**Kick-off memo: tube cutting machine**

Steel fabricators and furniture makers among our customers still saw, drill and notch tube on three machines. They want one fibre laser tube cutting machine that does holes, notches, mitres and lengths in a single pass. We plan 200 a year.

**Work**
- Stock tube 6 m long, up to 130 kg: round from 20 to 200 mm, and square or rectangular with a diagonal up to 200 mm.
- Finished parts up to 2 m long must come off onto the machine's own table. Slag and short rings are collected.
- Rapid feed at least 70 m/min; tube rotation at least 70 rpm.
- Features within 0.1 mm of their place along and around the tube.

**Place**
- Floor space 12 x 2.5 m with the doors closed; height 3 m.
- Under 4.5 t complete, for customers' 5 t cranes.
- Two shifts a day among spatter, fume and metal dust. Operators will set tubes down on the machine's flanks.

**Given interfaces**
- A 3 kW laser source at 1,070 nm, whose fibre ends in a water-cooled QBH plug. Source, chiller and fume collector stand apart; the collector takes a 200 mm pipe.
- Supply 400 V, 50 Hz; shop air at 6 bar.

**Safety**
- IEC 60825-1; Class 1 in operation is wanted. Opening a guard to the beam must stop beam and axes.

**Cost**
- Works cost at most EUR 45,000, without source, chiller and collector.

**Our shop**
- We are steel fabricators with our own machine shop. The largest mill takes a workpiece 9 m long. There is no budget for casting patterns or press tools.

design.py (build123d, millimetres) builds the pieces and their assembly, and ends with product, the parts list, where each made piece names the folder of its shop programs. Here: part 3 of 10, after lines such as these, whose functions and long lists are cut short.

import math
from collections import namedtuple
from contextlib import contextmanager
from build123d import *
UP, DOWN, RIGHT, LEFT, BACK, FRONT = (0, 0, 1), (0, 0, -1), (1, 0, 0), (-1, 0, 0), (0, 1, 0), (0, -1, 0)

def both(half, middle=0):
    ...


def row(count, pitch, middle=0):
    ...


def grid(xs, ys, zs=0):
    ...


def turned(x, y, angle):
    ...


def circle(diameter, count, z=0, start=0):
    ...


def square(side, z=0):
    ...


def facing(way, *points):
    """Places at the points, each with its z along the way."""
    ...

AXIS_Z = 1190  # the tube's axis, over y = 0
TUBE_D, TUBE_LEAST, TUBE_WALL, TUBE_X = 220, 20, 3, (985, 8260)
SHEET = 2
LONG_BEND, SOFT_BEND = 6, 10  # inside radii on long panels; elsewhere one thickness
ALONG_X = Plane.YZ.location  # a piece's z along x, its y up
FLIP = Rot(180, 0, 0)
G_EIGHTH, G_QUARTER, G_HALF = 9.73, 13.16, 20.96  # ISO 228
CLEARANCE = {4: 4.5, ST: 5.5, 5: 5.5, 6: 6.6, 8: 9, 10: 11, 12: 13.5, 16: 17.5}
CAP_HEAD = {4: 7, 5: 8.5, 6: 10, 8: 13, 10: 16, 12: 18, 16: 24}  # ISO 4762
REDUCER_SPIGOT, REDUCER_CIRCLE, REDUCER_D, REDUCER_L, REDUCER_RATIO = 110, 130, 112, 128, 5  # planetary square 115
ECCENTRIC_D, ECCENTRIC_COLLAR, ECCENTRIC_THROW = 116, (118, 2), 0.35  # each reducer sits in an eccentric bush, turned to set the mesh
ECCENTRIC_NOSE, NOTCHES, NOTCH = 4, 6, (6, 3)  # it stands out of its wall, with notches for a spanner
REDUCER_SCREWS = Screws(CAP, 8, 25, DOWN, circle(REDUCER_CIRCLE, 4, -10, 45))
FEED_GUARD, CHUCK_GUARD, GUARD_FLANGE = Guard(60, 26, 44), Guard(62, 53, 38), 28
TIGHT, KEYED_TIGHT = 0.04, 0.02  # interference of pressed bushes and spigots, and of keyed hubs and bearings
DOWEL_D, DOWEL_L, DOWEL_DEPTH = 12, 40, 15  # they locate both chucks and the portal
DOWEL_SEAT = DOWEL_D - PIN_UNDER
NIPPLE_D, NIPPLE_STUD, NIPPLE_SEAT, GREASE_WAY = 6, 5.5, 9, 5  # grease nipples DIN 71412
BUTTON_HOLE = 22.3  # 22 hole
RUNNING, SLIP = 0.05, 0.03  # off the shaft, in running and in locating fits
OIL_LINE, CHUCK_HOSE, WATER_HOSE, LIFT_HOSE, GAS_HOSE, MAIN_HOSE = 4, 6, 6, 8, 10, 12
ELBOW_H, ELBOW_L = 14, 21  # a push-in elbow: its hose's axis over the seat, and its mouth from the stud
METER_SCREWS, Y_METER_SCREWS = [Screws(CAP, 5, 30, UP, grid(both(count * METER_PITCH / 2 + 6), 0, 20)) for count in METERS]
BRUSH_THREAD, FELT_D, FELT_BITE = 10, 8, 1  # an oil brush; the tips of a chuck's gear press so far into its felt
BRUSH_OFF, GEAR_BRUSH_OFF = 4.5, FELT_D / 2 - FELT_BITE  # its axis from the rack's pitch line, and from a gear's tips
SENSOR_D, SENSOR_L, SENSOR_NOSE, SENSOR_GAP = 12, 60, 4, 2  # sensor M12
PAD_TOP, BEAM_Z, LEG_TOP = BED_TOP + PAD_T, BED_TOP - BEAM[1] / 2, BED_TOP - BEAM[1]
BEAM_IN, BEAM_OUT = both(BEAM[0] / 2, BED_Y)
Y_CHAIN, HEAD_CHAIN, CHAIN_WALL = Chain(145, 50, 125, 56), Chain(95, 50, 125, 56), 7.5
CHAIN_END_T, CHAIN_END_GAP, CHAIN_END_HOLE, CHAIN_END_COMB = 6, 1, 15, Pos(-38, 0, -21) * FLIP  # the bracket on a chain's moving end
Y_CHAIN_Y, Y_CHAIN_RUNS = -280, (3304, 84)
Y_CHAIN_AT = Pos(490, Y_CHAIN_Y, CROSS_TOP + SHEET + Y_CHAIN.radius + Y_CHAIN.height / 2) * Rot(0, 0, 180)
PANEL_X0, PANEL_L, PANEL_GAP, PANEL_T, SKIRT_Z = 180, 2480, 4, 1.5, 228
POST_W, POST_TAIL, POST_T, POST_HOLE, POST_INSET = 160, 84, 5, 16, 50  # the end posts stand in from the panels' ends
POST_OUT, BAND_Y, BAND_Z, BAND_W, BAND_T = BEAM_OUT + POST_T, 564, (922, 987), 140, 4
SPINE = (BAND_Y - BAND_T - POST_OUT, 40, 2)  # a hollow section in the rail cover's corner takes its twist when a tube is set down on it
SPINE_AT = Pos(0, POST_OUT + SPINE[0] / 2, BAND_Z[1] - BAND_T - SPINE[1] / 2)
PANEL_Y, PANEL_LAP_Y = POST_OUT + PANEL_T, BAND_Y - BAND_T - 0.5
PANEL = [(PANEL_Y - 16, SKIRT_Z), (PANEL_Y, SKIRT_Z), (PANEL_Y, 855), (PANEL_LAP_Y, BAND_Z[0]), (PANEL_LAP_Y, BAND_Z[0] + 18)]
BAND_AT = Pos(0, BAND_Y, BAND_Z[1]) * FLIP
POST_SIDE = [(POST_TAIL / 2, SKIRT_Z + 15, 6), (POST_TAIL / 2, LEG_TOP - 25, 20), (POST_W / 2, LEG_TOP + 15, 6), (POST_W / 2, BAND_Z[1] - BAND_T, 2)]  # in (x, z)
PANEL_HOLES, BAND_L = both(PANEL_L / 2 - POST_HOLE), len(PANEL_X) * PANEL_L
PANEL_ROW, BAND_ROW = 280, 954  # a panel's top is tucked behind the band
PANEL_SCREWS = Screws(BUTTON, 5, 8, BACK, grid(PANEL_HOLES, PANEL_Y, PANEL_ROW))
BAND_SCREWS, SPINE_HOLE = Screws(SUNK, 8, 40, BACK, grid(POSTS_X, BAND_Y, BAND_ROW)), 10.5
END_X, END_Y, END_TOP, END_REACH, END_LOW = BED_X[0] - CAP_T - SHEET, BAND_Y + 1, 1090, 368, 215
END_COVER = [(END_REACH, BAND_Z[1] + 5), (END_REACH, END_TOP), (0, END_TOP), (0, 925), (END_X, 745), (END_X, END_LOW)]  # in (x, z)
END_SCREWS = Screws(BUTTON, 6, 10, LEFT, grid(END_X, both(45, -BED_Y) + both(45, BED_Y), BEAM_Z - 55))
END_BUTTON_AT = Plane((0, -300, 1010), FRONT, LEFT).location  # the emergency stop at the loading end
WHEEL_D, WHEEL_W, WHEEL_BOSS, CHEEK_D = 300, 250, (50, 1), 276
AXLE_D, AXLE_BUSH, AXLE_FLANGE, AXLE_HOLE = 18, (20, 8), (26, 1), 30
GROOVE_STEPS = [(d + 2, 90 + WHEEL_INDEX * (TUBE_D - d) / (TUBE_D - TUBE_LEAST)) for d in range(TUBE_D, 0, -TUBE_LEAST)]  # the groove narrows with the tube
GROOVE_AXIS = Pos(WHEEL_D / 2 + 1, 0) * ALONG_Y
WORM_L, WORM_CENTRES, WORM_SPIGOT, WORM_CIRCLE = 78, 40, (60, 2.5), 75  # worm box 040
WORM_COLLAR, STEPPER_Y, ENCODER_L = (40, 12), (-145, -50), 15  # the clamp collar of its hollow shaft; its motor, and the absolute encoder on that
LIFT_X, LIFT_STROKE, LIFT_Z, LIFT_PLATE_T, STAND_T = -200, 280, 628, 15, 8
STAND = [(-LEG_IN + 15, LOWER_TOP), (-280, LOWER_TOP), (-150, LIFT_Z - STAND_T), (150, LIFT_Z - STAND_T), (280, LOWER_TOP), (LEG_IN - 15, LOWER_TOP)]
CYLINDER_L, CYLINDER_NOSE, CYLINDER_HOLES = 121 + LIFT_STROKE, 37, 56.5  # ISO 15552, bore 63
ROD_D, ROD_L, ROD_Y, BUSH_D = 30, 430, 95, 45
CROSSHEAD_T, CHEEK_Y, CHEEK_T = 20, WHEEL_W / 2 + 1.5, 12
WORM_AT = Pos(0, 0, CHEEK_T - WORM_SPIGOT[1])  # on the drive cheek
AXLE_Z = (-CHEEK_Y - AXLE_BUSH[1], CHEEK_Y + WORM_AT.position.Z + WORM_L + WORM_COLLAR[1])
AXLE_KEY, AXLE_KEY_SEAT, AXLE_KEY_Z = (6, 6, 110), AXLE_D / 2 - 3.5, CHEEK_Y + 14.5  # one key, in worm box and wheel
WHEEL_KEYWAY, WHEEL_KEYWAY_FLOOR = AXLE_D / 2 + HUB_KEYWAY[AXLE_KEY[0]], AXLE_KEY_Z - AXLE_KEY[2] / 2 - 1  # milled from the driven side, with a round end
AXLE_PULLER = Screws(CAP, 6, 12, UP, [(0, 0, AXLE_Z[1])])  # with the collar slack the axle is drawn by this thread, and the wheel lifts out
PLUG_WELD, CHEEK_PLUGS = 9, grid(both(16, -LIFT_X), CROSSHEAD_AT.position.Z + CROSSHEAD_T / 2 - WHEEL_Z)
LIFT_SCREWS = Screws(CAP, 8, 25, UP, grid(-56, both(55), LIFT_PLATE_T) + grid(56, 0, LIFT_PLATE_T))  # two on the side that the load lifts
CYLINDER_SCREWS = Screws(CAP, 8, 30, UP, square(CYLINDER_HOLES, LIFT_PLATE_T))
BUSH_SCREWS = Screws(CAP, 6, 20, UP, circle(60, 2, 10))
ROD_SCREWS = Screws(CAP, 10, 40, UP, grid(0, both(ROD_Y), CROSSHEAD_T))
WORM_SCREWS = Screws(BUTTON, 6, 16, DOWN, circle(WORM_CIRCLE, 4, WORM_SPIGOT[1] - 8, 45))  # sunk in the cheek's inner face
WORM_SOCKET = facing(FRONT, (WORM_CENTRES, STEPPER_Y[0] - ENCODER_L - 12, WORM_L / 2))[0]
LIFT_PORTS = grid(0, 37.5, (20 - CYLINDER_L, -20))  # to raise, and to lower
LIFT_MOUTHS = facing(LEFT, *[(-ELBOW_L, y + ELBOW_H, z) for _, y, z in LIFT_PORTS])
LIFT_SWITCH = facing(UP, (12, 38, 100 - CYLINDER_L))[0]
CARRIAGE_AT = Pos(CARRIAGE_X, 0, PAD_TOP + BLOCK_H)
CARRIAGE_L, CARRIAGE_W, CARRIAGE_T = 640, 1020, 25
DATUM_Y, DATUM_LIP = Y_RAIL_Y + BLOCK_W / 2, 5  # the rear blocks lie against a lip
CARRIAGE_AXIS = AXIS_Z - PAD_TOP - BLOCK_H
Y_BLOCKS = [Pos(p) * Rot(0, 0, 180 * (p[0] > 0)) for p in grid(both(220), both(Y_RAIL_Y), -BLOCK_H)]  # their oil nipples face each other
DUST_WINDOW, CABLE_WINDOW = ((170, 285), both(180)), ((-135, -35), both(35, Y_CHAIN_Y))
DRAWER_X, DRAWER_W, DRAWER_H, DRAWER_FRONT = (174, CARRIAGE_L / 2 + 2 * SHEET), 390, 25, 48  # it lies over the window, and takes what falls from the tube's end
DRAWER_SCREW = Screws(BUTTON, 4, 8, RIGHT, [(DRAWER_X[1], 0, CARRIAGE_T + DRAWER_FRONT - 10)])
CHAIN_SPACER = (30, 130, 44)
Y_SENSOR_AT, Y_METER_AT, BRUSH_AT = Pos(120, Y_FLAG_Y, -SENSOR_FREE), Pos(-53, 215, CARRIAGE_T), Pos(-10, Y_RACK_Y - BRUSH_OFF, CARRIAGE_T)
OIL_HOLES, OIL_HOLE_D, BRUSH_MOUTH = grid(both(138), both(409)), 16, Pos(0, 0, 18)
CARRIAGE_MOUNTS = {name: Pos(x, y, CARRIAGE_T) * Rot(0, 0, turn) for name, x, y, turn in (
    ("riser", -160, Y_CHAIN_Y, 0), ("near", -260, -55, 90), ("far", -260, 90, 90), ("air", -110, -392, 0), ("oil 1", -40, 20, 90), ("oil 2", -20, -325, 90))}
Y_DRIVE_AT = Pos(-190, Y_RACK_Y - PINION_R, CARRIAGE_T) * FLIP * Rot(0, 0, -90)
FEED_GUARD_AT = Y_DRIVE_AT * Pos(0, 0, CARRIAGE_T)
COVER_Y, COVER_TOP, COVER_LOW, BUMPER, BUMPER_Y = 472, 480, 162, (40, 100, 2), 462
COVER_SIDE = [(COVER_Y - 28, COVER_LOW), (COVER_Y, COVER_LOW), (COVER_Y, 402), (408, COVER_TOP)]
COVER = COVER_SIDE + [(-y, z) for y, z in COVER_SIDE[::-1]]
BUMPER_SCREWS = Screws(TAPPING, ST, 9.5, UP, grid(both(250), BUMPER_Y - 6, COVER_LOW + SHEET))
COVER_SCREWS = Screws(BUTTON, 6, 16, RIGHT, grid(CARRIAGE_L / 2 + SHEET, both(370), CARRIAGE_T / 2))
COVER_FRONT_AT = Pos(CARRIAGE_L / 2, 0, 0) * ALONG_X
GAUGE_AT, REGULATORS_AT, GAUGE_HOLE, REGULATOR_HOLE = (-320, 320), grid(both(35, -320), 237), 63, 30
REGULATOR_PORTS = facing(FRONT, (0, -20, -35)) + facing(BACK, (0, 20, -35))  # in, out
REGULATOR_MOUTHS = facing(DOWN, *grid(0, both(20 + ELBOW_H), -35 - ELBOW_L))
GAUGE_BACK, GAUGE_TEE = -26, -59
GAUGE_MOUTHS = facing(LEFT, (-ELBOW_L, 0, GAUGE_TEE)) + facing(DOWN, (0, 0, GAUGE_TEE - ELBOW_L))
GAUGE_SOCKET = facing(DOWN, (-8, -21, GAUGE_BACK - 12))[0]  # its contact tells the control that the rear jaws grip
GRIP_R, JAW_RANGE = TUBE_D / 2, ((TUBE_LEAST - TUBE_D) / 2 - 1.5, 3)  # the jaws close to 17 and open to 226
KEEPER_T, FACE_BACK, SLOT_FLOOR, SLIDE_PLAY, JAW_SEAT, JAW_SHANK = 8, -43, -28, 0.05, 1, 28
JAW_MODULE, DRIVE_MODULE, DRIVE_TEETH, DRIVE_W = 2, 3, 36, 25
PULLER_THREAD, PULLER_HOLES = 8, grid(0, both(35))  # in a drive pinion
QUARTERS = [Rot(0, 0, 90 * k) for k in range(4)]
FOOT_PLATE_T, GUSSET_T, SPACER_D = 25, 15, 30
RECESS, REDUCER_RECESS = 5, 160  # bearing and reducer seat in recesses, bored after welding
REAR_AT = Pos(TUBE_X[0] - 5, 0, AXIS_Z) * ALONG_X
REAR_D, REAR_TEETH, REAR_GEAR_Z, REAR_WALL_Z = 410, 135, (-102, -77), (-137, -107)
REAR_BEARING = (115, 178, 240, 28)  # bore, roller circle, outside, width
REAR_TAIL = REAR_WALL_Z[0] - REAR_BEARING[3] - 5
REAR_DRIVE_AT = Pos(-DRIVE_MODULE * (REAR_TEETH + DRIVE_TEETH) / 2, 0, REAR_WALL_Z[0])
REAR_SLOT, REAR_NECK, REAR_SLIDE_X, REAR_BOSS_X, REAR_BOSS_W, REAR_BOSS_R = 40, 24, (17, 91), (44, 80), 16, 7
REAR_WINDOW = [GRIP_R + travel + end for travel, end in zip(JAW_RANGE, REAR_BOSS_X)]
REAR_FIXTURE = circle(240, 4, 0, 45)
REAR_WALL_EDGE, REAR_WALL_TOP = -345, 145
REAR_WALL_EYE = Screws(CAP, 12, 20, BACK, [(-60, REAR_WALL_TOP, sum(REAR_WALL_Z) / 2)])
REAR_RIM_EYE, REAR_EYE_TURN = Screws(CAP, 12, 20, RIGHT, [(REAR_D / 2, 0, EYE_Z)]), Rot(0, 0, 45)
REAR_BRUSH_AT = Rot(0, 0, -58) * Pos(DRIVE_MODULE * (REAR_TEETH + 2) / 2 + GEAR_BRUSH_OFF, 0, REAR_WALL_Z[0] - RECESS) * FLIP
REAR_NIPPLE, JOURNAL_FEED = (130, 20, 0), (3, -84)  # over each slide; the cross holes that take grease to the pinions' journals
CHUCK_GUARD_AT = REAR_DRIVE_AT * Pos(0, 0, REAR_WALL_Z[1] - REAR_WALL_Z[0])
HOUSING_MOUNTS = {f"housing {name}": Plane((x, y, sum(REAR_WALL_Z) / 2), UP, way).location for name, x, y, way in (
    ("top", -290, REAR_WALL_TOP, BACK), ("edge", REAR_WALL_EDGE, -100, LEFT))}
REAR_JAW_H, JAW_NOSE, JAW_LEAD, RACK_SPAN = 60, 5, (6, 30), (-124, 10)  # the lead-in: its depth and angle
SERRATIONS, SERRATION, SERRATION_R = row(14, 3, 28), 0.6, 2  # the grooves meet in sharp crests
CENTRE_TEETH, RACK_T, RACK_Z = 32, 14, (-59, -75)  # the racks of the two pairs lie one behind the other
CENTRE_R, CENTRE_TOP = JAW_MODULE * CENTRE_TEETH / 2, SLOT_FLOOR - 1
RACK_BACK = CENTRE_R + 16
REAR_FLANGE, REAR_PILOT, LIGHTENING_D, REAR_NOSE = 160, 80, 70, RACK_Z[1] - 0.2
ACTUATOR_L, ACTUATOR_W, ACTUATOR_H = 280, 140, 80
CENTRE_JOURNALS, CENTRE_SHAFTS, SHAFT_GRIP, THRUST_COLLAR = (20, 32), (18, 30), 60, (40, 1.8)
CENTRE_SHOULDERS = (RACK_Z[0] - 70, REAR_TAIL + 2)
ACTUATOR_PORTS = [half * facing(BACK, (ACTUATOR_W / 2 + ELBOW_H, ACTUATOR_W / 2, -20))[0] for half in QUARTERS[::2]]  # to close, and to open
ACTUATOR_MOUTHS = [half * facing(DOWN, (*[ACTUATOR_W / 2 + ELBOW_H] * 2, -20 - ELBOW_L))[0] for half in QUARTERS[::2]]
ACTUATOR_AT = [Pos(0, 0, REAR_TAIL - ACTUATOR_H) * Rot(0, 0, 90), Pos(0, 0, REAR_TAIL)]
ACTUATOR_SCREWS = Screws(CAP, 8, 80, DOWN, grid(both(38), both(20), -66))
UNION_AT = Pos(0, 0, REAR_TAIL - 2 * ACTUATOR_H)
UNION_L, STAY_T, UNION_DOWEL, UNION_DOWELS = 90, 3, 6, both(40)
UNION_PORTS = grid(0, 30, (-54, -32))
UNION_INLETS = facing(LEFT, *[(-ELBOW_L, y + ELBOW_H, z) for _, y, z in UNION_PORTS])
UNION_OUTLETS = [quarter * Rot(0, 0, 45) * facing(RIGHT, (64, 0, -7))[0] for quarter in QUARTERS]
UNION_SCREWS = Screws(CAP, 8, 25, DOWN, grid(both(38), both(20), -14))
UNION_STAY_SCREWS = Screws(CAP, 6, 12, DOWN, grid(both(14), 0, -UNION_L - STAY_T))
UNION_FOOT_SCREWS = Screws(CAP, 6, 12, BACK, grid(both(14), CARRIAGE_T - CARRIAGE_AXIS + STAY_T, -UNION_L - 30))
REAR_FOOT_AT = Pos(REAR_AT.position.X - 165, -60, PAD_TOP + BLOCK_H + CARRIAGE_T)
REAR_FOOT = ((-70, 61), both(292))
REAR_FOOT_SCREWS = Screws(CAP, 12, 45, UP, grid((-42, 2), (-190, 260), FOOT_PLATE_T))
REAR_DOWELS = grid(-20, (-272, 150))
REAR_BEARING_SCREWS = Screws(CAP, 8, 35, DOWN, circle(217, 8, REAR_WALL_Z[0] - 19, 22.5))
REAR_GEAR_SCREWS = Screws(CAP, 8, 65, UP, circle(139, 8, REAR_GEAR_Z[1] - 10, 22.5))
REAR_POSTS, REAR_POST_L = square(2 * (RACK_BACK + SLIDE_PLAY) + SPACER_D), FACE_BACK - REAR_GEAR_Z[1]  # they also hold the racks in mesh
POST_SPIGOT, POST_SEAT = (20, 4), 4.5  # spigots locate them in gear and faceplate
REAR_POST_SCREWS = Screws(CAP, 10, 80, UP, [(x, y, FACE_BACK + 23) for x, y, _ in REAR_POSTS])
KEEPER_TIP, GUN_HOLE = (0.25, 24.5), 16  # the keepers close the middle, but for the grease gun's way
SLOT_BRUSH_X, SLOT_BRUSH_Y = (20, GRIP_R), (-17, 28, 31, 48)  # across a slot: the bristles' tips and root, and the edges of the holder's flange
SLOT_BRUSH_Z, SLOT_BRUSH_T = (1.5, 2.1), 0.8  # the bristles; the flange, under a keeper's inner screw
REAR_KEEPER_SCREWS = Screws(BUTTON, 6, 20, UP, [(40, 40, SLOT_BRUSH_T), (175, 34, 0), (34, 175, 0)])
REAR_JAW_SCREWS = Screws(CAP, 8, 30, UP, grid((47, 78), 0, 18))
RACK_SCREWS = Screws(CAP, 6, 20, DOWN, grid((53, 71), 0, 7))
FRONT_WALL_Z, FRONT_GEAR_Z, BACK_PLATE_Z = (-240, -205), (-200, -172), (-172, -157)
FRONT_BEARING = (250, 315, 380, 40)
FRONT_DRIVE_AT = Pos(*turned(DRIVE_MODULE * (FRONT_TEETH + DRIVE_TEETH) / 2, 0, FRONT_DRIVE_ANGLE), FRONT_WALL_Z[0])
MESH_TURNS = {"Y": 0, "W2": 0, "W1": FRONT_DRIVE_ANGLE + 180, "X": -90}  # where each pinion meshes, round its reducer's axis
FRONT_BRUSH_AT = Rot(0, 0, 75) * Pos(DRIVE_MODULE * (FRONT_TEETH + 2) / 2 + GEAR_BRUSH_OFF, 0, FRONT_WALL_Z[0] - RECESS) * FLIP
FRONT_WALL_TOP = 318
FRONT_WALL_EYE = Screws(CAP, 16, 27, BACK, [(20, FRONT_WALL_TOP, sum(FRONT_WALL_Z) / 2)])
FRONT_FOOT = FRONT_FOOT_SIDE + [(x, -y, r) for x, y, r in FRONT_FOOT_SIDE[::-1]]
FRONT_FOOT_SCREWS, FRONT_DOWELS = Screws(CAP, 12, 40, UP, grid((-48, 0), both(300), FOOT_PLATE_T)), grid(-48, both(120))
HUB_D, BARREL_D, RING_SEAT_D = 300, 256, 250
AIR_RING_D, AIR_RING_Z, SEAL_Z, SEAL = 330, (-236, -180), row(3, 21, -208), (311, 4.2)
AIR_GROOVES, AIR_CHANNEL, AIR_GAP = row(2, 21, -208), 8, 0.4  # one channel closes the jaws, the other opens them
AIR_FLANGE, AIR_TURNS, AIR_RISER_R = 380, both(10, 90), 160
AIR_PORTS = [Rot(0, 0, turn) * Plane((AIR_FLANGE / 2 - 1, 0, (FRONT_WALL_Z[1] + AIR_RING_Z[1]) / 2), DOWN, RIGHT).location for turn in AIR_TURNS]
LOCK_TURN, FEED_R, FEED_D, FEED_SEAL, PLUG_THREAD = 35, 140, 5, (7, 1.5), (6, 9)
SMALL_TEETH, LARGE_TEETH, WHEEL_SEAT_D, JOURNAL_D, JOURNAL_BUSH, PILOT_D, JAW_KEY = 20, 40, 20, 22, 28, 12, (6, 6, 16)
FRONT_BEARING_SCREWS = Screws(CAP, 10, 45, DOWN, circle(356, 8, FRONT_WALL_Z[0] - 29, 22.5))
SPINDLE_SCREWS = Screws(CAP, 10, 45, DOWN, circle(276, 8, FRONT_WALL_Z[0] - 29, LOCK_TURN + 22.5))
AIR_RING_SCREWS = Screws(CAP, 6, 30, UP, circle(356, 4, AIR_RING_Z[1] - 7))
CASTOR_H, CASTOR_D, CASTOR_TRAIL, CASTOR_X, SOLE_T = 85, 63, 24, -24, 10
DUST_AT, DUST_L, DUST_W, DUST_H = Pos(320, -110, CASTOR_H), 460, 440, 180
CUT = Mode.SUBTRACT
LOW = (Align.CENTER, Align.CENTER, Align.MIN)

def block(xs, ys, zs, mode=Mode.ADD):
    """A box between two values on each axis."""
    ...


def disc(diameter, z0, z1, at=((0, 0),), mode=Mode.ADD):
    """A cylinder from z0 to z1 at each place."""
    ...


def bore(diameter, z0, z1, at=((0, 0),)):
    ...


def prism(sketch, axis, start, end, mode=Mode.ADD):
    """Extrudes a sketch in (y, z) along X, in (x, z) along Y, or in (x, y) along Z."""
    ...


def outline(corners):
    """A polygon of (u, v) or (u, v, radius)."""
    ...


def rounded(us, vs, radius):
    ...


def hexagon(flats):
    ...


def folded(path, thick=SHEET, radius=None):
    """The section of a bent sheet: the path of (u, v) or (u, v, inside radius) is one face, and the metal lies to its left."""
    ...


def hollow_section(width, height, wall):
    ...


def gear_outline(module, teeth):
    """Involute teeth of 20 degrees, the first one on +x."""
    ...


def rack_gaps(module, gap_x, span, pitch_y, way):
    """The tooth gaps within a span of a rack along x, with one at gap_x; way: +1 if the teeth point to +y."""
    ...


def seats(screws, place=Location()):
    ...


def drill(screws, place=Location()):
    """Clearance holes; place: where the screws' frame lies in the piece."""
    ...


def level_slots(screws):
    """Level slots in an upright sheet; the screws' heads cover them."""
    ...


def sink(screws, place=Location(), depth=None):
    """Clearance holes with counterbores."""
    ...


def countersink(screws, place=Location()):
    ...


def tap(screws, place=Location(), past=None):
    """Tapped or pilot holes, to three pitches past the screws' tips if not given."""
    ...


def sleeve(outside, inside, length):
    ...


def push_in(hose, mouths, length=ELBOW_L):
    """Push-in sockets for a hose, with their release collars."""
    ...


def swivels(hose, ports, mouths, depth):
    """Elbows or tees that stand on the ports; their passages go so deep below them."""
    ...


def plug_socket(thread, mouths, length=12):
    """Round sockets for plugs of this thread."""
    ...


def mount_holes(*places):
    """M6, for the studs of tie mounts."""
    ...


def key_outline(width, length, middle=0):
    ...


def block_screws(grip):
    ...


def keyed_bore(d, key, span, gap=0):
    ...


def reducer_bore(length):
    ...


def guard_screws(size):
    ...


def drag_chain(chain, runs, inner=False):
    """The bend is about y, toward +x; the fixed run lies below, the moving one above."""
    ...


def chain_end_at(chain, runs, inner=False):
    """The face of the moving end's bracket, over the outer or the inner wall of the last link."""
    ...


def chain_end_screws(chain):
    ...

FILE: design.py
def make_chain_end(chain):  # the studs of the last link, which sit in its eyes, are left off
    inside, r = chain.width / 2 + 0.5, chain.height / 2
    axis, (comb_x, _, comb_z) = -r - CHAIN_END_GAP - CHAIN_END_T, CHAIN_END_COMB.position
    tail = comb_x - 6 if chain == Y_CHAIN else -5
    with BuildPart() as bracket:
        prism(outline([(tail, 0), (tail, axis - r, 4), (53, axis - r, r - 1), (53, 0, 4)]), "Y", *both(inside + 3))
        block((tail, 53), both(inside), (axis - r, -CHAIN_END_T), CUT)
        bore(12, *both(chain.width), facing(BACK, (chain.link / 2, 0, axis)))
        tap(chain_end_screws(chain))
        if chain == Y_CHAIN:
            block((tail, -5), both(inside), (-CHAIN_END_T, 0), CUT)
            block((tail, comb_x + 14), both(inside), (comb_z, comb_z + 3))
            for y in row(8, 15):  # the comb's gaps
                block((tail, comb_x + 6), both(3, y), (comb_z, comb_z + 3), CUT)
    return bracket.part


def make_y_chain():
    return drag_chain(Y_CHAIN, Y_CHAIN_RUNS)


def make_cover_post():  # the rail cover lies on its top edge
    with BuildPart() as post:
        prism(outline(POST_SIDE + [(-x, z, r) for x, z, r in POST_SIDE[::-1]]), "Y", BEAM_OUT, POST_OUT)
        tap(PANEL_SCREWS._replace(points=grid(both(POST_HOLE) + both(POST_INSET - POST_HOLE), PANEL_Y, PANEL_ROW)))
        tap(BAND_SCREWS._replace(points=grid(0, BAND_Y, BAND_ROW)))
    return post.part


def make_bed_panel():
    with BuildPart() as panel:
        prism(folded(PANEL, PANEL_T, LONG_BEND), "X", *both((PANEL_L - PANEL_GAP) / 2))
        level_slots(PANEL_SCREWS)
    return panel.part


def make_rail_cover():  # a cold-formed angle, from its outer corner
    with BuildPart() as cover:
        for width, height in ((BAND_W, BAND_T), (BAND_T, BAND_Z[1] - BAND_Z[0])):
            block(both(BAND_L / 2), (0, width), (0, height))
        countersink(BAND_SCREWS, BAND_AT.inverse())
    return cover.part


def make_cover_spine():
    with BuildPart() as spine:
        prism(hollow_section(*SPINE), "X", *both(BAND_L / 2))
        bore(SPINE_HOLE, -BAND_SCREWS.length, 0, seats(BAND_SCREWS, SPINE_AT.inverse()))
    return spine.part


def make_end_cover():
    with BuildPart() as cover:
        prism(folded(END_COVER), "Y", *both(END_Y))
        prism(rounded(both(DUST_W / 2 + 10, DUST_AT.position.Y), (0, CASTOR_H + DUST_H + 8), 8), "X", END_X, END_X + SHEET, CUT)  # the dust cart's way out
        drill(END_SCREWS)
        bore(BUTTON_HOLE, -SHEET, 0, [END_BUTTON_AT])
    return cover.part


def make_end_cheek():
    corners = [(*p, 2 * SHEET) for p in END_COVER[1:4]] + [(*END_COVER[4], SHEET), END_COVER[5]]
    with BuildPart() as cheek:
        prism(outline([(END_REACH, BAND_Z[0]), *corners, (END_X + 75, END_LOW), (END_X + 75, BAND_Z[0], 4)]), "Y", 0, SHEET)
    return cheek.part


# ---- Tube supports
def make_lift_stand():
    with BuildPart() as stand:
        prism(folded(STAND, STAND_T, 12), "X", *both(80))
        prism(rounded(both(42), both(ROD_Y + 27), 8), "Z", LIFT_Z - STAND_T, LIFT_Z, CUT)
        tap(LIFT_SCREWS, Pos(0, 0, LIFT_Z))
    return stand.part


def make_lift_plate():
    with BuildPart() as plate:
        prism(rounded(both(70), both(138), 10), "Z", 0, LIFT_PLATE_T)
        bore(BUSH_D, 0, LIFT_PLATE_T, grid(0, row(3, ROD_Y)))  # the bushes, and between them the collar of ISO cylinder 63
        drill(CYLINDER_SCREWS)
        drill(LIFT_SCREWS)
        for y in both(ROD_Y):
            tap(BUSH_SCREWS, Pos(0, y, LIFT_PLATE_T), LIFT_PLATE_T)
    return plate.part


def make_lift_cylinder():
    with BuildPart() as body:
        prism(rounded(both(35), both(35), 12), "Z", -CYLINDER_L, 0)
        for z in (-40, -CYLINDER_L):
            prism(rounded(both(37.5), both(37.5), 6), "Z", z, z + 40)
        disc(BUSH_D - 0.1, -CYLINDER_L - 4, 27)
        bore(63, 45 - CYLINDER_L, -46)
        bore(20.1, -46, 27)
        swivels(LIFT_HOSE, facing(BACK, *LIFT_PORTS), LIFT_MOUTHS, 20)  # G3/8
        bore(5, *[z for _, _, z in LIFT_PORTS], [(0, 20)])
        disc(6.5, -30, 0, [LIFT_SWITCH])  # the reed switch that reports the wheel down
        bore(8, -16, 0, square(CYLINDER_HOLES))
    return body.part


def make_lift_piston():  # from the rod's shoulder
    top = -CYLINDER_NOSE - LIFT_STROKE - 46
    with BuildPart() as rod:
        disc(20, top, 0)
        disc(16, 0, 32)
        disc(62.9, top - 30, top)
    return rod.part


def make_guide_bush():
    with BuildPart() as bush:
        disc(74, 0, 10)
        block(both(37), both(25.5), (0, 10), Mode.INTERSECT)
        disc(BUSH_D, -113, 0)
        bore(ROD_D + 0.06, -113, 10)
        drill(BUSH_SCREWS._replace(length=10))
    return bush.part


def make_guide_rod():
    with BuildPart() as rod:
        disc(ROD_D, -ROD_L, 0)
        chamfer(rod.edges().filter_by(GeomType.CIRCLE), 1.5)
        bore(10, -25, 0)  # M10
    return rod.part


def make_crosshead():
    with BuildPart() as bar:
        block(both(30), both(CHEEK_Y), (0, CROSSHEAD_T))
        bore(CLEARANCE[16], 0, CROSSHEAD_T)
        drill(ROD_SCREWS)
    return bar.part


def cheek():
    """The disc beside a wheel, with its arm to the crosshead."""
    with BuildPart() as plate:
        disc(CHEEK_D, 0, CHEEK_T)
        prism(outline([(60, -120), (232, -99, 6), (232, -66, 6), (60, -58)]), "Z", 0, CHEEK_T)
        bore(PLUG_WELD, 0, CHEEK_T, CHEEK_PLUGS)
    return plate.part


def make_wheel_cheek():
    with BuildPart() as plate:
        add(cheek())
        bore(AXLE_BUSH[0], CHEEK_T - AXLE_BUSH[1] - 0.5, CHEEK_T)
    return plate.part


def make_drive_cheek():
    with BuildPart() as plate:
        add(cheek())
        bore(AXLE_HOLE, 0, CHEEK_T)
        bore(WORM_SPIGOT[0], -0.5, CHEEK_T, [WORM_AT])  # worm box 040 drive; the box's bearings carry this end of the axle
        sink(WORM_SCREWS, WORM_AT)
    return plate.part


def make_axle_bush():
    with BuildPart() as bush:
        disc(AXLE_BUSH[0] + TIGHT, 0, AXLE_BUSH[1])
        disc(AXLE_FLANGE[0], -AXLE_FLANGE[1], 0)
        bore(AXLE_D, *both(CHEEK_T))
    return bush.part


def make_support_wheel():
    with BuildPart() as wheel:
        disc(WHEEL_D, *both(WHEEL_W / 2))
        chamfer(wheel.edges().filter_by(GeomType.CIRCLE), 3)
        disc(WHEEL_BOSS[0], 0, WHEEL_W / 2 + WHEEL_BOSS[1])  # it runs on the drive cheek
        for d, turn in GROOVE_STEPS:
            bore(d, *both(WHEEL_D / 2), [Rot(0, 0, turn) * GROOVE_AXIS])
        bore(AXLE_D, *both(WHEEL_W))
        block((0, WHEEL_KEYWAY), both(AXLE_KEY[0] / 2), (WHEEL_KEYWAY_FLOOR, WHEEL_W), CUT)
        bore(AXLE_KEY[0], WHEEL_KEYWAY_FLOOR, WHEEL_W, [(WHEEL_KEYWAY, 0)])
    return wheel.part


def make_wheel_axle():
    with BuildPart() as axle:
        disc(AXLE_D - RUNNING, *AXLE_Z)
        chamfer(axle.edges().filter_by(GeomType.CIRCLE), 1)
        prism(key_outline(AXLE_KEY[0], AXLE_KEY[2], AXLE_KEY_Z), "X", AXLE_KEY_SEAT, AXLE_D, CUT)  # keyed shaft 18
        tap(AXLE_PULLER)
    return axle.part


def make_index_motor_case():
    with BuildPart() as case:
        prism(rounded((-50, 71.5), both(50), 8), "Z", WORM_SPIGOT[1], WORM_L - WORM_SPIGOT[1])
        disc(WORM_SPIGOT[0] - SLIP, 0, WORM_L)
        prism(rounded(both(28.5, WORM_CENTRES), both(28.5, WORM_L / 2), 5), "Y", *STEPPER_Y)  # the stepper, on the worm's axis
        disc(50, 0, ENCODER_L, facing(FRONT, (WORM_CENTRES, STEPPER_Y[0], WORM_L / 2)))  # it keeps the wheel's angle without power
        plug_socket(12, [WORM_SOCKET])
        bore(30.1, 0, WORM_L)
        bore(65, *both(11.5, WORM_L / 2))
        for side in (Location(), Pos(0, 0, WORM_L) * FLIP):
            tap(WORM_SCREWS, side)
    return case.part


def make_index_motor_hub():
    collar = (WORM_L, WORM_L + WORM_COLLAR[1])
    with BuildPart() as hub:
        disc(30, 0, collar[1])
        disc(64, *both(11.4, WORM_L / 2))
        disc(WORM_COLLAR[0], collar[0] + 1, collar[1])
        keyed_bore(AXLE_D, AXLE_KEY[0], (0, collar[1]))
        block((-WORM_COLLAR[0], 0), both(0.75), collar, CUT)  # the collar's slit, and the screw across it
        head = facing(BACK, (-14.5, 6, sum(collar) / 2 + 0.5))
        bore(9, 0, WORM_COLLAR[0], head)
        disc(5, -12, 0, head)
        disc(CAP_HEAD[5], 0, 5, head)
        extrude(head[0] * Pos(0, 0, 2) * hexagon(4), 3, dir=BACK, mode=CUT)
    return hub.part


# ---- Carriage
def eccentric_at(axis):
    """In mid range, the bush's throw lies across the line to the mesh."""
    return Rot(0, 0, MESH_TURNS[axis]) * Pos(0, -ECCENTRIC_THROW)


def reducer_seat(axis, place, depth):
    """Planetary square 115: four M8, and the seat of the bush that takes its spigot. The pinion passes through the seat."""
    bore(ECCENTRIC_D, 0, depth, [place * eccentric_at(axis)])
    bore(ECCENTRIC_COLLAR[0], 0, ECCENTRIC_COLLAR[1], [place * eccentric_at(axis)])
    tap(REDUCER_SCREWS, place, depth)


def eccentric(wall):
    """The reducer's flange clamps its collar."""
    end = wall + ECCENTRIC_NOSE
    with BuildPart() as bush:
        disc(ECCENTRIC_D - RUNNING, 0, end)
        disc(ECCENTRIC_COLLAR[0] - 0.2, 0, ECCENTRIC_COLLAR[1])
        bore(REDUCER_SPIGOT, 0, end, [(0, ECCENTRIC_THROW)])
        with Locations((0, 0, end - NOTCH[1])), PolarLocations(REDUCER_SPIGOT / 2, NOTCHES):
            Box(20, *NOTCH, align=LOW, mode=CUT)
    return bush.part


def make_feed_eccentric():
    return eccentric(CARRIAGE_T)


def make_rear_eccentric():
    return eccentric(REAR_WALL_Z[1] - REAR_WALL_Z[0])


def make_front_eccentric():
    return eccentric(FRONT_WALL_Z[1] - FRONT_WALL_Z[0])


def carriage_plate_blank(span):
    with BuildPart() as plate:
        prism(rounded(both(CARRIAGE_L / 2), both(CARRIAGE_W / 2), 8), "Z", *span)
        for window in (DUST_WINDOW, CABLE_WINDOW):
            prism(rounded(*window, 25), "Z", *span, CUT)
    return plate.part


def make_carriage_plate():
    here = CARRIAGE_AT.inverse()
    with BuildPart() as plate:
        add(carriage_plate_blank((-DATUM_LIP, CARRIAGE_T)))
        block(both(CARRIAGE_L), (-CARRIAGE_W, DATUM_Y), (-DATUM_LIP, 0), CUT)
        for place in Y_BLOCKS:
            sink(block_screws(16), place)
        reducer_seat("Y", Y_DRIVE_AT, CARRIAGE_T)
        tap(REAR_FOOT_SCREWS, here * REAR_FOOT_AT, CARRIAGE_T)
        bore(DOWEL_SEAT, -CARRIAGE_T, 0, [here * REAR_FOOT_AT * Pos(point) for point in REAR_DOWELS])
        tap(UNION_FOOT_SCREWS, here * REAR_AT * UNION_AT)
        tap(Y_METER_SCREWS, Y_METER_AT)
        bore(OIL_HOLE_D, 0, CARRIAGE_T, OIL_HOLES)
        bore(BRUSH_THREAD, -CARRIAGE_T, 0, [BRUSH_AT])
        bore(SENSOR_D, 0, SENSOR_L, [Y_SENSOR_AT])  # M12 x 1
        mount_holes(*CARRIAGE_MOUNTS.values())
        tap(guard_screws(FEED_GUARD), FEED_GUARD_AT, CARRIAGE_T)
        sink(chain_end_screws(Y_CHAIN), here * Y_CHAIN_AT * chain_end_at(Y_CHAIN, Y_CHAIN_RUNS), CARRIAGE_T)
        for turn in (0, 180):
            tap(COVER_SCREWS, Rot(0, 0, turn))
    return plate.part


def make_chain_spacer():
    with BuildPart() as spacer:
        block(both(CHAIN_SPACER[0] / 2, CHAIN_END_HOLE), both(CHAIN_SPACER[1] / 2), (0, CHAIN_SPACER[2]))
        drill(chain_end_screws(Y_CHAIN))
    return spacer.part


def make_oil_brush():
    felt = (-CARRIAGE_T - 36, -CARRIAGE_T - 8)
    with BuildPart() as brush:
        prism(hexagon(14), "Z", 0, 6)
        disc(BRUSH_THREAD, felt[1], 0)
        disc(FELT_D, *felt)
        block((-FELT_D, -GEAR_BRUSH_OFF), both(FELT_D), felt, CUT)  # the felt wipes the teeth, and is drawn as a gear presses it flat
        push_in(OIL_LINE, [BRUSH_MOUTH], 18)
    return brush.part


def make_carriage_cover():
    with BuildPart() as cover:
        prism(folded(COVER), "X", *both(CARRIAGE_L / 2))
        for turn in (0, 180):
            drill(BUMPER_SCREWS, Rot(0, 0, turn))
    return cover.part

def cover_wall():
    inside, low = BUMPER_Y - BUMPER[0] / 2 - 1, COVER_LOW - BUMPER[1]
    side = [(410, 2), (410, low), (inside, low), (inside, COVER_LOW), *[(*p, 2 * SHEET) for p in COVER_SIDE[1:]]]
    prism(outline(side + [(-p[0], *p[1:]) for p in side[::-1]]), "Z", 0, SHEET)
    drill(COVER_SCREWS, COVER_FRONT_AT.inverse())


def make_carriage_front():
    with BuildPart() as wall:
        cover_wall()
        bore(TUBE_D + 24, 0, SHEET, [(0, CARRIAGE_AXIS)])
        bore(GAUGE_HOLE + 0.5, 0, SHEET, [GAUGE_AT])
        bore(REGULATOR_HOLE + 0.5, 0, SHEET, REGULATORS_AT)
        prism(rounded(both(DRAWER_W / 2 + 1), (CARRIAGE_T - 1, CARRIAGE_T + DRAWER_H + 1), 1), "Z", 0, SHEET, CUT)  # the dust drawer's slot
        tap(DRAWER_SCREW, COVER_FRONT_AT.inverse())
    return wall.part


def make_dust_drawer():
    (back, front), (near, far), floor, rim = DRAWER_X, both(DRAWER_W / 2), CARRIAGE_T, CARRIAGE_T + DRAWER_H
    with BuildPart() as drawer:
        prism(folded([(near, rim), (near, floor), (far, floor), (far, rim)]), "X", back + 2.5 * SHEET, front - 2.5 * SHEET)
        prism(folded([(back, rim), (back, floor), (front, floor), (front, floor + DRAWER_FRONT)]), "Y", *both(far - 2.5 * SHEET))
        drill(DRAWER_SCREW)
    return drawer.part


def make_thumb_screw():  # DIN 653
    with BuildPart() as screw:
        disc(4 * DRAWER_SCREW.d, 0, 3.5)
        chamfer(screw.edges().filter_by(GeomType.CIRCLE), 0.4)
        disc(DRAWER_SCREW.d, -DRAWER_SCREW.length, 0)
    return screw.part


def make_carriage_back():
    with BuildPart() as wall:
        cover_wall()
        for y in row(8, 20, 300):  # vents for the motors
            prism(rounded(both(150), both(3, y), 2), "Z", 0, SHEET, CUT)
    return wall.part


def make_carriage_skirt():
    with BuildPart() as skirt:
        prism(hollow_section(*BUMPER), "X", *both(CARRIAGE_L / 2 + SHEET))
        tap(BUMPER_SCREWS, Pos(0, -BUMPER_Y, BUMPER[1] / 2 - COVER_LOW))
    return skirt.part


def make_gauge():
    with BuildPart() as gauge:
        disc(80, 0, 8)
        chamfer(gauge.edges().sort_by(Axis.Z)[-1], 3)
        bore(62, 6, 8)
        disc(GAUGE_HOLE, GAUGE_BACK, 0)
        disc(13, GAUGE_TEE - 7, GAUGE_BACK)  # the tee
        prism(hexagon(17), "Z", GAUGE_TEE + 10, GAUGE_BACK - 7)
        push_in(CHUCK_HOSE, GAUGE_MOUTHS)
        bore(4.5, GAUGE_TEE - 3, GAUGE_BACK)
        plug_socket(8, [GAUGE_SOCKET])
    return gauge.part


def make_gauge_ring():
    return sleeve(74, GAUGE_HOLE, 6)


def make_regulator():
    with BuildPart() as regulator:
        disc(28, 0, 28)
        fillet(regulator.edges().sort_by(Axis.Z)[-1], 3)
        bore(4, 12, 28, circle(30, 10))  # the knob's flutes
        disc(REGULATOR_HOLE, -SHEET, 9)
        block(both(20), both(20), (-55, -SHEET))
        swivels(CHUCK_HOSE, REGULATOR_PORTS, REGULATOR_MOUTHS, 20)  # G1/4
    return regulator.part


# ---- Both chucks
def bearing_ring(sizes, inner):
    """One ring of a crossed roller bearing, from z = 0 downward; the rollers' track is a vee between the two."""
    small, track, large, width = sizes
    edge, r = (small / 2, track / 2 - 0.05) if inner else (large / 2, track / 2 + 0.05)
    revolve(Plane.XZ * outline([(edge, 0), (r, 0), (r, 6 - width / 2), (r + 6, -width / 2), (r, -6 - width / 2), (r, -width), (edge, -width)]),
        Axis.Z)


def make_drive_pinion():
    with BuildPart() as pinion:
        prism(gear_outline(DRIVE_MODULE, DRIVE_TEETH), "Z", 0, DRIVE_W)
        reducer_bore(DRIVE_W)
        bore(PULLER_THREAD, 0, DRIVE_W, PULLER_HOLES)
    return pinion.part


def make_chuck_gusset():
    with BuildPart() as gusset:
        prism(outline([(0, 12), (-12, 0), (-85, 0), (-85, 15), (-15, 140), (0, 140)]), "Y", *both(GUSSET_T / 2))
    return gusset.part


def dowelled_foot(plan, span, screws, dowels):
    with BuildPart() as foot:
        prism(plan, "Z", *span)
        drill(screws)
        bore(DOWEL_D, *span, dowels)
    return foot.part


def housing_wall(corners, wall_z):
    with BuildPart() as wall:
        prism(outline(corners), "Z", wall_z[0] - RECESS, wall_z[1])
    return wall.part


def housing_seats(axis, wall_z, bearing, drive_at, brush_at, eye):
    bore(bearing[2], wall_z[0] - RECESS, wall_z[0])
    bore(REDUCER_RECESS, -RECESS, 0, [drive_at])
    reducer_seat(axis, drive_at, wall_z[1] - wall_z[0])
    bore(BRUSH_THREAD, wall_z[0] - RECESS - wall_z[1], 0, [brush_at])
    tap(eye)


def jaw_slots(diameter, width):
    for spans in ((both(diameter / 2), both(width / 2)), (both(width / 2), both(diameter / 2))):
        block(*spans, (SLOT_FLOOR, 0), CUT)


def keeper_sector(diameter, neck, screws, nipple):
    disc(diameter, -KEEPER_T, 0)
    block((neck / 2 + 0.5, diameter), (neck / 2 + 0.5, diameter), (-KEEPER_T, 0), Mode.INTERSECT)
    drill(screws)
    bore(NIPPLE_D, -KEEPER_T, 0, [nipple])


def tee_slide(span, slot, neck):
    block(span, both(slot / 2 - SLIDE_PLAY), (SLOT_FLOOR + SLIDE_PLAY, -KEEPER_T - SLIDE_PLAY))
    block(span, both(neck / 2), (SLOT_FLOOR + SLIDE_PLAY, JAW_SEAT))


# ---- Rear chuck
def make_rear_foot(underside=0):
    return dowelled_foot(rounded(*REAR_FOOT, 6), (underside, FOOT_PLATE_T), REAR_FOOT_SCREWS, REAR_DOWELS)


def rear_wall_blank():
    base = CARRIAGE_T + FOOT_PLATE_T - CARRIAGE_AXIS
    return housing_wall([(REAR_WALL_EDGE, base), (215, base), (120, REAR_WALL_TOP, 80), (REAR_WALL_EDGE, REAR_WALL_TOP, 30)], REAR_WALL_Z)


def make_rear_housing():
    with BuildPart() as wall:
        add(rear_wall_blank())
        housing_seats("W2", REAR_WALL_Z, REAR_BEARING, REAR_DRIVE_AT, REAR_BRUSH_AT, REAR_WALL_EYE)
        bore(REAR_BEARING[1] + 8, *REAR_WALL_Z)
        tap(REAR_BEARING_SCREWS)
        tap(guard_screws(CHUCK_GUARD), CHUCK_GUARD_AT)
        mount_holes(*HOUSING_MOUNTS.values())
    return wall.part


def make_rear_bearing_outer():
    with BuildPart() as ring:
        bearing_ring(REAR_BEARING, False)
        sink(REAR_BEARING_SCREWS, Pos(0, 0, -REAR_WALL_Z[0]))
    return ring.part


def make_rear_bearing_inner():
    with BuildPart() as ring:
        bearing_ring(REAR_BEARING, True)
        tap(REAR_GEAR_SCREWS, Pos(0, 0, -REAR_WALL_Z[0]), REAR_BEARING[3])
    return ring.part


def make_rear_spindle():
    with BuildPart() as spindle:
        disc(REAR_BEARING[0] - SLIP, REAR_TAIL, REAR_WALL_Z[0])
        disc(REAR_PILOT - SLIP, REAR_WALL_Z[0], REAR_NOSE)  # centres the gear, and takes the pinions' thrust
        chamfer(spindle.edges().filter_by(GeomType.CIRCLE).sort_by(Axis.Z)[::3], 1.5)
        disc(REAR_FLANGE, REAR_WALL_Z[0], REAR_GEAR_Z[0])
        bore(CENTRE_JOURNALS[1], REAR_TAIL, 0)
        drill(REAR_GEAR_SCREWS)
        tap(ACTUATOR_SCREWS, ACTUATOR_AT[1])
    return spindle.part


def make_rear_gear(stock=0):
    """stock: left in the posts' seats until the gear is hard."""
    with BuildPart() as gear:
        prism(gear_outline(DRIVE_MODULE, REAR_TEETH), "Z", *REAR_GEAR_Z)
        bore(REAR_PILOT, *REAR_GEAR_Z)
        bore(LIGHTENING_D, *REAR_GEAR_Z, circle(270, 4))
        sink(REAR_GEAR_SCREWS)
        bore(POST_SPIGOT[0] - stock, REAR_GEAR_Z[1] - POST_SEAT, REAR_GEAR_Z[1], REAR_POSTS)
        tap(REAR_POST_SCREWS)
    return gear.part


def make_rear_post():
    d, spigot = POST_SPIGOT
    with BuildPart() as post:
        disc(SPACER_D, 0, REAR_POST_L)
        disc(d + TIGHT, -spigot, 0)  # pressed into the gear
        disc(d - SLIP, REAR_POST_L, REAR_POST_L + spigot)
        ends = post.edges().filter_by(GeomType.CIRCLE).sort_by(Axis.Z)
        chamfer([ends[0], ends[-1]], 0.5)
        bore(CLEARANCE[10], -spigot, REAR_POST_L + spigot)
    return post.part


def slotted_rear_plate():
    with BuildPart() as plate:
        disc(REAR_D, FACE_BACK, -KEEPER_T)
        jaw_slots(REAR_D, REAR_SLOT)
        for quarter in QUARTERS:  # the ends of these windows stop the slides
            prism(quarter * rounded(REAR_WINDOW, both(REAR_BOSS_W / 2 + 1), REAR_BOSS_R), "Z", FACE_BACK, 0, CUT)
        bore(PILOT_D, FACE_BACK, 0)
        bore(CLEARANCE[8], FACE_BACK, 0, REAR_FIXTURE)  # it is bolted down here to be milled
        sink(REAR_POST_SCREWS)
        bore(POST_SPIGOT[0], FACE_BACK, FACE_BACK + POST_SEAT, REAR_POSTS)
        for quarter in QUARTERS:
            tap(REAR_KEEPER_SCREWS, quarter)
    return plate.part


def make_rear_faceplate():
    with BuildPart() as plate:
        add(slotted_rear_plate())
        tap(REAR_RIM_EYE, REAR_EYE_TURN)
    return plate.part


def make_rear_keeper():
    with BuildPart() as keeper:
        keeper_sector(REAR_D, REAR_NECK, REAR_KEEPER_SCREWS, REAR_NIPPLE)
        block(KEEPER_TIP, KEEPER_TIP, (-KEEPER_T, 0))
        bore(GUN_HOLE, -KEEPER_T, 0)
    return keeper.part


def make_slot_brush():  # it closes a slot against the dust that comes down the tube, and the jaw bends its bristles aside
    (tips, root, back, edge), (low, high), droop = SLOT_BRUSH_Y, SLOT_BRUSH_Z, -REAR_NECK / 2
    with BuildPart() as brush:
        prism(outline([(root, low), (root, high), (droop, high), (tips, high - low), (tips, 0), (droop, low)]), "X", *SLOT_BRUSH_X)
        block(SLOT_BRUSH_X, (root, back), (0, high + SLOT_BRUSH_T))
        block((back, SLOT_BRUSH_X[1]), (back, edge), (0, SLOT_BRUSH_T))
        drill(REAR_KEEPER_SCREWS)
    return brush.part


def rear_slide(pair):  # x from the line on which the jaw grips
    with BuildPart() as slide:
        tee_slide(REAR_SLIDE_X, REAR_SLOT, REAR_NECK)
        prism(rounded(REAR_BOSS_X, both(REAR_BOSS_W / 2), REAR_BOSS_R), "Z", RACK_Z[pair] + RACK_T, SLOT_FLOOR + 1)
        tap(REAR_JAW_SCREWS)
        tap(RACK_SCREWS, Pos(0, 0, RACK_Z[pair]))
    return slide.part


def make_rear_slide():
    return rear_slide(0)


def make_deep_rear_slide():
    return rear_slide(1)


def rear_rack_blank():
    tip, back, end = CENTRE_R - JAW_MODULE, RACK_BACK, RACK_SPAN[0] - 3
    with BuildPart() as rack:
        prism(outline([(end, tip), (REAR_BOSS_X[0], tip, 7), (REAR_BOSS_X[0], -10), (REAR_BOSS_X[1], -10), (REAR_BOSS_X[1], back, 10), (end, back)]),
            "Z", 0, RACK_T)
        sink(RACK_SCREWS)
    return rack.part


def rear_rack_gaps():
    return rack_gaps(JAW_MODULE, -GRIP_R, RACK_SPAN, CENTRE_R, -1)


def make_rear_rack():
    with BuildPart() as rack:
        add(rear_rack_blank())
        prism(rear_rack_gaps(), "Z", 0, RACK_T, CUT)
    return rack.part


def rear_jaw_blank():
    lead, angle = JAW_LEAD
    tip = [(22, REAR_JAW_H), (lead, REAR_JAW_H), (0, REAR_JAW_H - lead / math.tan(math.radians(angle)))]
    with BuildPart() as jaw:
        prism(outline([(0, JAW_SEAT), (REAR_SLIDE_X[1], JAW_SEAT), (REAR_SLIDE_X[1], JAW_SHANK), (32, JAW_SHANK, 7), *tip]), "Y", *both(REAR_NECK / 2))
    return jaw.part


def make_rear_jaw():
    with BuildPart() as jaw:
        add(rear_jaw_blank())
        for y in both(REAR_NECK / 2):  # bevels, so that four jaws close on the least tube
            prism(outline([(x, y + off) for x, off, _ in circle(2 * JAW_NOSE, 4)]), "Z", 0, REAR_JAW_H, CUT)
        bore(2 * SERRATION_R, *both(REAR_NECK / 2), facing(BACK, *grid(SERRATION - SERRATION_R, 0, SERRATIONS)))  # round roots, for the quench
        sink(REAR_JAW_SCREWS)
    return jaw.part


def centre_shaft(pair):
    """A pinion's shaft, which reaches back into its actuator and is driven there by a flat."""
    d, seat = CENTRE_SHAFTS[pair], ACTUATOR_AT[pair].position.Z
    with BuildPart() as shaft:
        disc(d - SLIP, seat - SHAFT_GRIP, RACK_Z[pair])
        chamfer(shaft.edges().sort_by(Axis.Z)[0], 1)
        disc(CENTRE_JOURNALS[pair] - RUNNING, CENTRE_SHOULDERS[pair], RACK_Z[pair])
        disc(THRUST_COLLAR[0], RACK_Z[pair], RACK_Z[pair] + RACK_T + THRUST_COLLAR[1])
        block((d / 2 - 2, d), both(d), (seat - SHAFT_GRIP, seat), CUT)
    return shaft.part


def journal_feed_at(pair):
    return facing((BACK, RIGHT)[pair], (0, 0, JOURNAL_FEED[1]))[0]


def centre_pinion(pair):
    add(centre_shaft(pair))
    prism(gear_outline(JAW_MODULE, CENTRE_TEETH), "Z", RACK_Z[pair], RACK_Z[pair] + RACK_T)
    bore(JOURNAL_FEED[0], *both(CENTRE_R), [journal_feed_at(pair)])


def make_inner_pinion():
    with BuildPart() as pinion:
        centre_pinion(0)
        disc(PILOT_D - RUNNING, RACK_Z[0], CENTRE_TOP)
        bore(GREASE_WAY, JOURNAL_FEED[1] - 2, CENTRE_TOP)
        bore(NIPPLE_D, CENTRE_TOP - NIPPLE_SEAT, CENTRE_TOP)
    return pinion.part


def make_outer_pinion():
    with BuildPart() as pinion:
        centre_pinion(1)
        bore(CENTRE_JOURNALS[0], REAR_TAIL - ACTUATOR_H, 0)
    return pinion.part


def make_actuator_case():
    with BuildPart() as case:
        prism(rounded(both(ACTUATOR_L / 2), both(ACTUATOR_W / 2), 10), "Z", -ACTUATOR_H, 0)
        swivels(CHUCK_HOSE, ACTUATOR_PORTS, ACTUATOR_MOUTHS, 12)  # G1/8
        for turn in (0, 180):  # the caps of the two pistons
            disc(63, 0, 6, [Rot(0, 0, turn) * Pos(ACTUATOR_L / 2, y, -ACTUATOR_H / 2) * ALONG_X for y in both(33)])
        bore(44.1, -ACTUATOR_H, 0)
        bore(54, -55, -25)
        sink(ACTUATOR_SCREWS)
        tap(ACTUATOR_SCREWS, Pos(0, 0, -ACTUATOR_H) * Rot(0, 0, 90))
        bore(UNION_DOWEL, 0, 9, grid(0, UNION_DOWELS, -ACTUATOR_H))
    return case.part


def make_actuator_hub(d):
    with BuildPart() as hub:
        disc(44, 1 - ACTUATOR_H, -1)
        disc(53, -54.9, -25.1)
        bore(d, -ACTUATOR_H, 0)
        block((d / 2 - 2 + SLIP, d / 2 + 1), both(9), (1 - ACTUATOR_H, -1))
    return hub.part


def make_union_rotor():
    with BuildPart() as rotor:
        disc(104, -14, 0)
        push_in(CHUCK_HOSE, UNION_OUTLETS, 14)
        disc(30, 20 - UNION_L, 0)
        disc(40, 20 - UNION_L, 30 - UNION_L)
        disc(UNION_DOWEL - SLIP, 0, 8, grid(UNION_DOWELS, 0))  # they centre the flange, and take the drag of the seals both ways
        drill(UNION_SCREWS)
    return rotor.part


def make_union_body():
    with BuildPart() as body:
        disc(60, -UNION_L, -16)
        bore(30.1, 19.9 - UNION_L, 0)
        bore(40.2, 19.9 - UNION_L, 30.1 - UNION_L)
        disc(17, -5, 0, facing(BACK, *UNION_PORTS))
        swivels(CHUCK_HOSE, facing(BACK, *UNION_PORTS), UNION_INLETS, 16)  # G1/8
        tap(UNION_STAY_SCREWS)
    return body.part


def make_union_stay():
    floor = CARRIAGE_T - CARRIAGE_AXIS
    with BuildPart() as stay:
        prism(folded([(20, -UNION_L), (floor, -UNION_L), (floor, -UNION_L - 45)], STAY_T), "X", *both(25))
        drill(UNION_STAY_SCREWS)
        drill(UNION_FOOT_SCREWS)
    return stay.part


# ---- Front chuck
def make_front_foot(underside=0):
    return dowelled_foot(outline(FRONT_FOOT), (underside, FOOT_PLATE_T), FRONT_FOOT_SCREWS, FRONT_DOWELS)


def front_wall_blank():
    base = PAD_TOP + FOOT_PLATE_T - AXIS_Z
    return housing_wall([(-300, base), (318, base), (318, FRONT_WALL_TOP, 40), (-30, FRONT_WALL_TOP, 60), (-250, 130, 150)], FRONT_WALL_Z)


def make_front_housing():
    with BuildPart() as wall:
        add(front_wall_blank())
        housing_seats("W1", FRONT_WALL_Z, FRONT_BEARING, FRONT_DRIVE_AT, FRONT_BRUSH_AT, FRONT_WALL_EYE)
        bore(AIR_RING_D, *FRONT_WALL_Z)
        bore(18, FRONT_WALL_Z[0] - RECESS, 0, [turned(AIR_FLANGE / 2 + ELBOW_H, 0, turn) for turn in AIR_TURNS])  # the hoses to the air ring
        tap(FRONT_BEARING_SCREWS)
        tap(AIR_RING_SCREWS)
    return wall.part


def make_front_bearing_outer():
    with BuildPart() as ring:
        bearing_ring(FRONT_BEARING, False)
        sink(FRONT_BEARING_SCREWS, Pos(0, 0, -FRONT_WALL_Z[0]))
    return ring.part


def make_front_bearing_inner():
    with BuildPart() as ring:
        bearing_ring(FRONT_BEARING, True)
        sink(SPINDLE_SCREWS, Pos(0, 0, -FRONT_WALL_Z[0]))
    return ring.part


def make_air_ring():
    with BuildPart() as ring:
        disc(AIR_RING_D - RUNNING, *AIR_RING_Z)
        disc(AIR_FLANGE, FRONT_WALL_Z[1], AIR_RING_Z[1])
        bore(HUB_D + AIR_GAP, *AIR_RING_Z)
        bore(SEAL[0], *both(SEAL[1] / 2), grid(0, 0, SEAL_Z))
        bore(HUB_D + AIR_CHANNEL, *both(AIR_CHANNEL / 2), grid(0, 0, AIR_GROOVES))
        bore(18, 0, 2, AIR_PORTS)  # spot faces
        bore(G_EIGHTH, -11, 0, AIR_PORTS)
        bore(4, AIR_RISER_R - AIR_FLANGE / 2, 0, AIR_PORTS)
        for turn, z in zip(AIR_TURNS, AIR_GROOVES):
            bore(FEED_D, z - 3, AIR_RING_Z[1], [turned(AIR_RISER_R, 0, turn)])
            bore(PLUG_THREAD[0], AIR_RING_Z[1] - PLUG_THREAD[1], AIR_RING_Z[1], [turned(AIR_RISER_R, 0, turn)])
            bore(4, HUB_D / 2, AIR_RISER_R, [Rot(0, 0, turn) * Pos(0, 0, z) * ALONG_X])
        sink(AIR_RING_SCREWS)
    return ring.part
